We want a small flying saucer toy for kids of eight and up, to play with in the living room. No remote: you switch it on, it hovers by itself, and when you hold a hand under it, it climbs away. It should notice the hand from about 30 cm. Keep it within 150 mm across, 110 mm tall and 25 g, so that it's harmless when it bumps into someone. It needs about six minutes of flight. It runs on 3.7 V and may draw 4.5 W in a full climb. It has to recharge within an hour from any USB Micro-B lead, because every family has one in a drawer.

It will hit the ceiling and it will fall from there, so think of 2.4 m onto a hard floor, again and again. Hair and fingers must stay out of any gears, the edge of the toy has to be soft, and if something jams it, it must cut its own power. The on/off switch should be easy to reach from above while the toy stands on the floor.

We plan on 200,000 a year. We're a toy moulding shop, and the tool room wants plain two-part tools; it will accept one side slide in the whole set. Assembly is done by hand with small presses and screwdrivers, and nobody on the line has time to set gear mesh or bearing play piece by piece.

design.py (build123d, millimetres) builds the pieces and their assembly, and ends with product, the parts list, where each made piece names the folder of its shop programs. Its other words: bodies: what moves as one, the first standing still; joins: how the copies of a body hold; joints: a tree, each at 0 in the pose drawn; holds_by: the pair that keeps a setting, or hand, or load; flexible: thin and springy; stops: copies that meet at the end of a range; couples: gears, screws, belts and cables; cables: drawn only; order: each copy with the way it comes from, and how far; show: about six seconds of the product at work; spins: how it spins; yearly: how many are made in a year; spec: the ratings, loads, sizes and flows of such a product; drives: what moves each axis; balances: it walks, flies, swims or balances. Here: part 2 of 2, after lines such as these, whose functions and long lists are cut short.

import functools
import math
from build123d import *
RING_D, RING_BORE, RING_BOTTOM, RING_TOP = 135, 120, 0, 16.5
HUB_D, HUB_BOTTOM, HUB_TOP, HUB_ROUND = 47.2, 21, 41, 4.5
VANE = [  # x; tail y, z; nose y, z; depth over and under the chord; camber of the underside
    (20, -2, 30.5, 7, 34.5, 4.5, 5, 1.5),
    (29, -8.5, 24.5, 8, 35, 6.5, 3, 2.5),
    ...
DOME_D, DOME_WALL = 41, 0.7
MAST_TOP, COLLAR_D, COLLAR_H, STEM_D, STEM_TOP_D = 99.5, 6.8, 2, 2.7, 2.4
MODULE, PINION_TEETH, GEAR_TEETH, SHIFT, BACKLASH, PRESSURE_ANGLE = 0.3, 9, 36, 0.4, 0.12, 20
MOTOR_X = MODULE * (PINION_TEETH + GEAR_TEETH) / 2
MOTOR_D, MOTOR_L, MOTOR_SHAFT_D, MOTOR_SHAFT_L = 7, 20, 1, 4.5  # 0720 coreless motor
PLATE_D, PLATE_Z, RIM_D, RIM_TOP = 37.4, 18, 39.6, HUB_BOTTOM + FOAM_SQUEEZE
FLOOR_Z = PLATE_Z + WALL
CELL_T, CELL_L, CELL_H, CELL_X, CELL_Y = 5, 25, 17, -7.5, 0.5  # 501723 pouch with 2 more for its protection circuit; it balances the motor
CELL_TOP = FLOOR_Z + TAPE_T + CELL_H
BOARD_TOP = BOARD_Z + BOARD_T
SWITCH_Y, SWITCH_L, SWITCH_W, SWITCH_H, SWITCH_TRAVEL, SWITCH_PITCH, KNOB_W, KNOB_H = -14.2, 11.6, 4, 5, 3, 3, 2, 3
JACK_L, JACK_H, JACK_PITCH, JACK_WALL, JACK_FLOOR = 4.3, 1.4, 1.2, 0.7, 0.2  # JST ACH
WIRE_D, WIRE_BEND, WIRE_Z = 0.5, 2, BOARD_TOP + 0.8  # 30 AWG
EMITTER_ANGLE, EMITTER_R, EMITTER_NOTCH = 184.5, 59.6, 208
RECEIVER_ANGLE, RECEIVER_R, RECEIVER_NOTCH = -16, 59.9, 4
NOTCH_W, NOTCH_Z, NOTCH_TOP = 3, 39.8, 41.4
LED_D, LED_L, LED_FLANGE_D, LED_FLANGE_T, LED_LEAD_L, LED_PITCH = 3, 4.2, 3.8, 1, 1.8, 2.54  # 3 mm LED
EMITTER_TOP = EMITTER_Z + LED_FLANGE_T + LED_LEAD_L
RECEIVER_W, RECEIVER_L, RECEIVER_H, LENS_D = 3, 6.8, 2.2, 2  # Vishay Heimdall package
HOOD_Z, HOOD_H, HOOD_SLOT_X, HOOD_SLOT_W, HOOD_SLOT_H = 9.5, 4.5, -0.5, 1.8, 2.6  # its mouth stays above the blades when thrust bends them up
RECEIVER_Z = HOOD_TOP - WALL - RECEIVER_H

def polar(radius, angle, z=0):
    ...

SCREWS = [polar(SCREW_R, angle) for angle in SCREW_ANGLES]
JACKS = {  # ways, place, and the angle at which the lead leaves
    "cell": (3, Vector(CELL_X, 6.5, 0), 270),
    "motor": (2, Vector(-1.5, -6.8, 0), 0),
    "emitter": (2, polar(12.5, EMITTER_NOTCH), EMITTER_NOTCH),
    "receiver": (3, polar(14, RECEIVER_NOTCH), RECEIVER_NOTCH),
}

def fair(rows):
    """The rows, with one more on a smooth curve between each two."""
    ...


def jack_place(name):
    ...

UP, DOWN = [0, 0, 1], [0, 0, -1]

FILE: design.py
def lead(jack, pin, colour, points, *last):
    """One wire, from its pin of a plug through the points; last: the ways in which it passes the last of them."""
    ways, _, angle = JACKS[jack]
    run = [(jack_place(jack) * Pos(JACK_L / 2, JACK_PITCH * (pin - (ways + 1) / 2), WIRE_Z - BOARD_TOP)).position, *map(Vector, points)]
    between = [((b - a).normalized() + (c - b).normalized()).normalized() for a, b, c in zip(run, run[1:], run[2:])]
    headings = [polar(1, angle), *between[: len(points) - len(last)], *map(Vector, last)]
    return {"d": WIRE_D, "finish": f"{colour} plastic", "through": [["saucer", list(point), list(way)] for point, way in zip(run, headings)]}


def turned(angle, points):
    return [Vector(point).rotate(Axis.Z, angle) for point in points]


def along_nose(drop):
    """Glued along a vane's leading edge."""
    return [(x, nose_y + WIRE_D * 0.7, nose_z - drop) for x, _, _, nose_y, nose_z, *_ in fair(VANE)[3:9]]


def cell_lead(pin, colour):
    """From the cell's end, up through the board's notch; its slack lies in a loop under the dome's cap."""
    side = pin - 2
    x, end, (_, y, _) = CELL_X + JACK_PITCH * side, CELL_Y + CELL_L / 2, JACKS["cell"][1]
    loop = [(x + 1 - side / 2, y - 6.5, WIRE_Z + 2.8), (-4.6 + side * 0.7, y - 3.5, 46.8), (-5.6 + side * 0.7, 8, 44.6), (x + 0.3, end - 0.6, 43.4)]
    return lead("cell", pin, colour, [*loop, (x, end + WIRE_BEND, BOARD_TOP), (x, end + WIRE_BEND, CELL_TOP - 3), (x, end, CELL_TOP - 3 - WIRE_BEND)], DOWN, DOWN, (0, -1, 0))


def motor_lead(pin, colour):
    """Its slack stands in an arch under the dome's cap."""
    side, (_, y, _) = 1.5 - pin, JACKS["motor"][1]
    x = MOTOR_X + 2 * side
    return lead("motor", pin, colour, [(3.4 + side / 2, y - side + 0.7, WIRE_Z + 2.6), (3.3 + side, -2.5 - side / 2, 48), (x - 0.6, 0, 45), (x, 0, FLOOR_Z + MOTOR_L)], DOWN)


def emitter_lead(pin, colour):
    side = pin - 1.5
    notch = turned(EMITTER_NOTCH, [(DOME_D / 2, side, WIRE_Z), (HUB_D / 2, side, NOTCH_Z + 0.6)])
    vane_run = turned(180, [(24.5, 11.5 + side, 38.5 - side / 2), *along_nose(1 + side * 1.2)[:-2], (48.5 - side / 2, 8.9, 29.5 - side), (51.5 - side, 8, 24.8 - side), (53.8 - side / 2, 5.2 + 1.8 * side, 21.6)])
    legs = turned(EMITTER_ANGLE, [(EMITTER_R - WIRE_BEND, LED_PITCH * side, EMITTER_TOP + WIRE_BEND), (EMITTER_R, LED_PITCH * side, EMITTER_TOP)])
    return lead("emitter", pin, colour, notch + vane_run + legs, polar(1, EMITTER_ANGLE), DOWN)


def receiver_lead(pin, colour):
    side = (pin - 2) * 0.6
    notch = turned(RECEIVER_NOTCH, [(DOME_D / 2, 1.4 * side, WIRE_Z), (HUB_D / 2, side, WIRE_Z)])
    vane_run = [(27, 3.8 + side * 1.3, 40.9), (31, 7.5 + side, 39.8 - side), *along_nose(side - 0.5)[2:-1], (51.8 - side, 9.2, 27), (54.6 - side, 6.7, 19.7), (57.7 - side, 1.5, 13.3)]
    legs = turned(RECEIVER_ANGLE, [(RECEIVER_R - 2.2 - side, 10.5, HOOD_Z - 0.4), (RECEIVER_R - 1.3 - side, 5.8, HOOD_Z - 0.9), (RECEIVER_R + HOOD_SLOT_X - side, RECEIVER_L / 2, RECEIVER_Z)])
    return lead("receiver", pin, colour, notch + vane_run + legs, polar(1, RECEIVER_ANGLE - 90, 1.5).normalized())


MOTOR = "coreless brushed motor 0720, 3.7 V 4.5 W, 50000 rpm, with knurled shaft"
SWITCH = "slide switch SPDT with detent, 6 V 2 A"

product = {
    "name": "Mini UFO induction flyer",
    "yearly": 200000,
    "pieces": {
        "Body": {"folder": "body", "material": "foam", "finish": "#333333 foam"},
        "Dome": {"folder": "dome", "material": "PP", "finish": "#18181a gloss plastic"},
        "Mast": {"folder": "mast", "material": "TPU", "finish": "#383838 plastic"},  # Shore 55 D
        "Propeller": {"folder": "propeller", "material": "PP", "finish": "#aab8c8 plastic"},
        "Carrier": {"folder": "carrier", "material": "PA6", "finish": "black plastic"},
        "Gear cover": {"folder": "gear_cover", "material": "PA6", "finish": "black plastic"},
        "Main gear": {"folder": "main_gear", "material": "acetal (POM)", "finish": "white plastic"},
        "Pinion": {"folder": "pinion", "material": "PA6", "finish": "white plastic"},
        "Shaft": {"folder": "shaft", "material": "stainless steel 420", "finish": "stainless steel"},
        "Emitter sleeve": {"folder": "emitter_sleeve", "material": "PA6", "finish": "black plastic"},  # carbon black makes sleeve and hood opaque to infrared
        "Receiver hood": {"folder": "receiver_hood", "material": "PA6", "finish": "black plastic"},
        "Cell pad": {"folder": "cell_pad", "material": "foam", "finish": "white foam"},
        "Cell cushion": {"folder": "cell_cushion", "material": "foam", "finish": "black foam"},
        "Board": {"folder": "board", "material": "FR4", "finish": "black plastic"},
        "Motor": {"bought": MOTOR, "finish": "steel", "material": "steel", "grams": 2.9},
        "Motor rotor": {"bought": MOTOR, "finish": "steel", "material": "steel", "grams": 0.5},
        "Bush": {"bought": "flanged oil-filled sintered bronze bush 1.5 x 3 x 2.7", "finish": "bronze", "material": "sintered bronze", "grams": 0.1},
        "Thrust washer": {"bought": "hardened shim washer 1.6 x 3.4 x 0.2", "finish": "steel", "material": "spring steel", "grams": 0.01},
        "Felt ring": {"bought": "self-adhesive felt ring 1.5 x 4.4 x 1", "finish": "white foam", "grams": 0.01},
        "Clip": {"bought": "E-clip DIN 6799 size 1.2", "finish": "blackened steel", "material": "spring steel", "grams": 0.01, "flexible": True},
        "Cell": {"bought": "lithium polymer cell 501723, 3.7 V 120 mAh, 20 C discharge, 2 C charge, with protection circuit (cuts at 3 A) and 10k thermistor", "finish": "aluminium", "grams": 3.4},
        "Switch": {"bought": SWITCH, "finish": "steel", "grams": 0.45},
        "Switch knob": {"bought": SWITCH, "finish": "black plastic", "grams": 0.05},
        "Charge socket": {"bought": "USB Micro-B socket, upright, Molex 105133-0001, 5 V 1 A, 10000 matings", "finish": "steel", "grams": 0.25},
        "Two-way socket": {"bought": "JST ACH socket BM02B-ACHSS, 2 A", "finish": "white plastic", "material": "PA6", "grams": 0.03},
        "Three-way socket": {"bought": "JST ACH socket BM03B-ACHSS, 2 A", "finish": "white plastic", "material": "PA6", "grams": 0.04},
        "Two-way plug": {"bought": "JST ACH plug ACHR-02V, 2 A", "finish": "white plastic", "material": "PA6", "grams": 0.02},
        "Three-way plug": {"bought": "JST ACH plug ACHR-03V, 2 A", "finish": "white plastic", "material": "PA6", "grams": 0.03},
        "Emitter": {"bought": "infrared LED 3 mm, 940 nm, 1.3 V 50 mA", "finish": "clear", "grams": 0.08},
        "Receiver": {"bought": "infrared receiver module TSOP75238, 38 kHz, 2.5 to 5.5 V", "finish": "black plastic", "grams": 0.15},
        "Dome screw": {"bought": "TAPPING 1.2x6", "finish": "blackened steel"},
        "Mast screw": {"bought": "TAPPING 1.2x6", "finish": "blackened steel"},
        "Cover screw": {"bought": "TAPPING 1.2x5", "finish": "blackened steel"},
    },
    "bodies": {
        "saucer": ["Body-1"],
        "propeller": ["Propeller-1", "Shaft-1", "Main gear-1", "Thrust washer-1", "Clip-1"],
        "rotor": ["Motor rotor-1", "Pinion-1"],
        "knob": ["Switch knob-1"],
    },
    "joins": [
        ["Bush-1", "Carrier-1", "press"],
        ["Bush-2", "Carrier-1", "press"],
        ["Motor-1", "Carrier-1", "press"],
        ["Pinion-1", "Motor rotor-1", "press"],
        ["Main gear-1", "Shaft-1", "press"],
        ["Propeller-1", "Shaft-1", "press"],
        ["Clip-1", "Shaft-1", "snap"],
        ["Felt ring-1", "Gear cover-1", "glue"],  # by its own adhesive
        ["Cell pad-1", "Carrier-1", "glue"],  # by the tape's own adhesive
        ["Cell-1", "Cell pad-1", "glue"],
        ["Cell cushion-1", "Cell-1", "glue"],
        ["Body-1", "Carrier-1", "glue"],  # polyolefin hot melt on the flange, so that the ring stays square whatever the foam's squeeze
        ["Emitter-1", "Emitter sleeve-1", "glue"],
        ["Emitter sleeve-1", "Body-1", "glue"],  # black hot melt, which also seals the leads' holes against light, and holds the wires along the vanes
        ["Receiver-1", "Receiver hood-1", "glue"],
        ["Receiver hood-1", "Body-1", "glue"],
        ["Switch-1", "Board-1", "solder"],
        ["Charge socket-1", "Board-1", "solder"],
        *[[f"{ways}-way socket-{k}", "Board-1", "solder"] for ways in ("Two", "Three") for k in (1, 2)],
        *[[f"{ways}-way plug-{k}", f"{ways}-way socket-{k}", "press"] for ways in ("Two", "Three") for k in (1, 2)],  # they latch, and lift out again
    ],
    "joints": [
        {"name": "propeller", "type": "hinge", "on": "saucer", "moves": "propeller", "at": [0, 0, PLATE_Z], "axis": DOWN},
        {"name": "motor", "type": "hinge", "on": "saucer", "moves": "rotor", "at": [MOTOR_X, 0, FLOOR_Z], "axis": DOWN},
        {"name": "power", "type": "slide", "on": "saucer", "moves": "knob", "at": [0, SWITCH_Y, BOARD_TOP + SWITCH_H], "axis": [-1, 0, 0], "range": [0, SWITCH_TRAVEL], "holds_by": ["Switch knob-1", "Switch-1"]},
    ],
    "stops": [{"joint": "power", "at": at, "between": ["Switch knob-1", "Switch-1"]} for at in (0, SWITCH_TRAVEL)],
    "couples": [{"follows": "motor", "drive": "propeller", "ratio": -GEAR_TEETH / PINION_TEETH, "between": ["Pinion-1", "Main gear-1"]}],
    "drives": [{"joint": "propeller", "by": ["Motor-1", "Motor rotor-1"], "rated": 0.003, "peak": 0.0045, "speed": 42000}],  # at 1.3 A, and at the limit of 2 A
    "balances": True,
    "spins": {"axis": UP, "at": [0, 0, 0]},
    # Flight: it hovers (0.2 N) at 2.4 V and 0.9 A, with 0.7 W lost in the motor; at 3.2 V and 1.4 A the propeller makes 5800 rpm against the air, the saucer 1200 the other way, and it climbs on 0.31 N.
    # Rails: CELL, 3.7 V, 2.4 A continuous, cut at 3 A by the cell's own protection; VBAT, the same behind resettable fuse F1 (holds 1.5 A); VRUN, behind the switch, 2 A at the controller's limit;
    # VUSB, 5 V 0.2 A from any USB Micro-B lead.
    # Cell: plus, minus and thermistor to socket BT1; charger U2 reaches it only with the switch at off, and gives 0.18 A.
    # Motor: VRUN and MOSFET Q1 (5 A), with flyback diode D1 and shunt R3, by two wires from socket J2. It has no brake and no encoder.
    # Emitter: 1.6 mA from pin 6 of controller U1 through R4, by two wires from socket D7 along the left vane.
    # Receiver: supply, ground and signal to pin 5 of U1, by three wires from socket J4 along the right vane.
    # Stop: switch SW1 breaks VRUN, which feeds motor and controller.
    # The controller's firmware (start delay, climb at an echo within 4.5 W for motor and board, cut-off at a stall or a flat cell) goes in through the test pads and is not written here
    "cables": [
        *[cell_lead(pin, colour) for pin, colour in ((1, "red"), (2, "black"), (3, "white"))],
        *[motor_lead(pin, colour) for pin, colour in ((1, "white"), (2, "black"))],
        *[emitter_lead(pin, "dark grey") for pin in (1, 2)],
        *[receiver_lead(pin, "dark grey") for pin in (1, 2, 3)],
    ],
    "order": [
        {"group": "spindle", "steps": [
            {"put": ["Shaft-1"]},
            {"put": ["Main gear-1"], "from": DOWN, "travel": 15},
            {"put": ["Thrust washer-1"], "from": UP, "travel": 20},
        ]},
        {"group": "cover", "steps": [
            {"put": ["Gear cover-1"]},
            {"put": ["Felt ring-1"], "from": UP, "travel": 8},
        ]},
        {"group": "motor", "steps": [
            {"put": ["Motor-1", "Motor rotor-1"]},
            {"put": ["Pinion-1"], "from": DOWN, "travel": 6},
        ]},
        {"group": "board", "steps": [
            {"put": ["Board-1"]},
            {"put": ["Two-way socket-1", "Two-way socket-2", "Three-way socket-1", "Three-way socket-2", "Charge socket-1"], "from": UP, "travel": 5},
            {"put": ["Switch-1", "Switch knob-1"], "from": UP, "travel": 5},
        ]},
        {"group": "lamp", "steps": [
            {"put": ["Emitter sleeve-1"]},
            {"put": ["Emitter-1"], "from": DOWN, "travel": 12},
        ]},
        {"group": "eye", "steps": [
            {"put": ["Receiver hood-1"]},
            {"put": ["Receiver-1"], "from": DOWN, "travel": 6},
        ]},
        {"group": "body", "steps": [
            {"put": ["Body-1"]},
            {"put": ["@lamp"], "from": DOWN, "travel": 22},
            {"put": ["@eye"], "from": DOWN, "travel": 18},
        ]},
        {"group": "dome", "steps": [
            {"put": ["Dome-1"]},
            {"put": ["Mast-1"], "from": UP, "travel": 10},
            {"put": ["Mast screw-1"], "from": DOWN, "travel": 20},
        ]},
        {"put": ["Carrier-1"]},
        {"put": ["Bush-1"], "from": DOWN, "travel": 6},
        {"put": ["Bush-2"], "from": UP, "travel": 10},
        {"put": ["@spindle"], "from": DOWN, "travel": 20},
        {"put": ["Clip-1"], "from": [1, 0, 0], "travel": 22},
        {"put": ["@motor"], "from": UP, "travel": 25},
        {"put": ["@cover"], "from": DOWN, "travel": 18},
        {"put": ["Cover screw-1", "Cover screw-2"], "from": DOWN, "travel": 20},
        {"put": ["Propeller-1"], "from": DOWN, "travel": 10},
        {"put": ["Cell pad-1"], "from": UP, "travel": 26},
        {"put": ["Cell-1"], "from": UP, "travel": 26},
        {"put": ["Cell cushion-1"], "from": UP, "travel": 10},
        {"put": ["@body"], "from": UP, "travel": 45},
        {"put": ["@board"], "from": UP, "travel": 10},
        {"put": ["Two-way plug-1", "Two-way plug-2", "Three-way plug-1", "Three-way plug-2"], "from": UP, "travel": 10},
        {"put": ["@dome"], "from": UP, "travel": 12},
        {"put": [f"Dome screw-{k + 1}" for k in range(len(SCREWS))], "from": UP, "travel": 15},
    ],
    "show": [
        {"move": {"power": SWITCH_TRAVEL}, "seconds": 0.6},
        {"light": True, "seconds": 0.4},
        {"move": {"propeller": 720, "spin": 120}, "seconds": 1.5},
        {"move": {"propeller": 5040, "spin": 720}, "seconds": 3.5, "steady": True},
    ],
    "spec": {"grams": 22.5, "size": [RING_D, RING_D, MAST_TOP], "volts": 3.7, "watts": 4.5, "run_hours": 0.1},
}
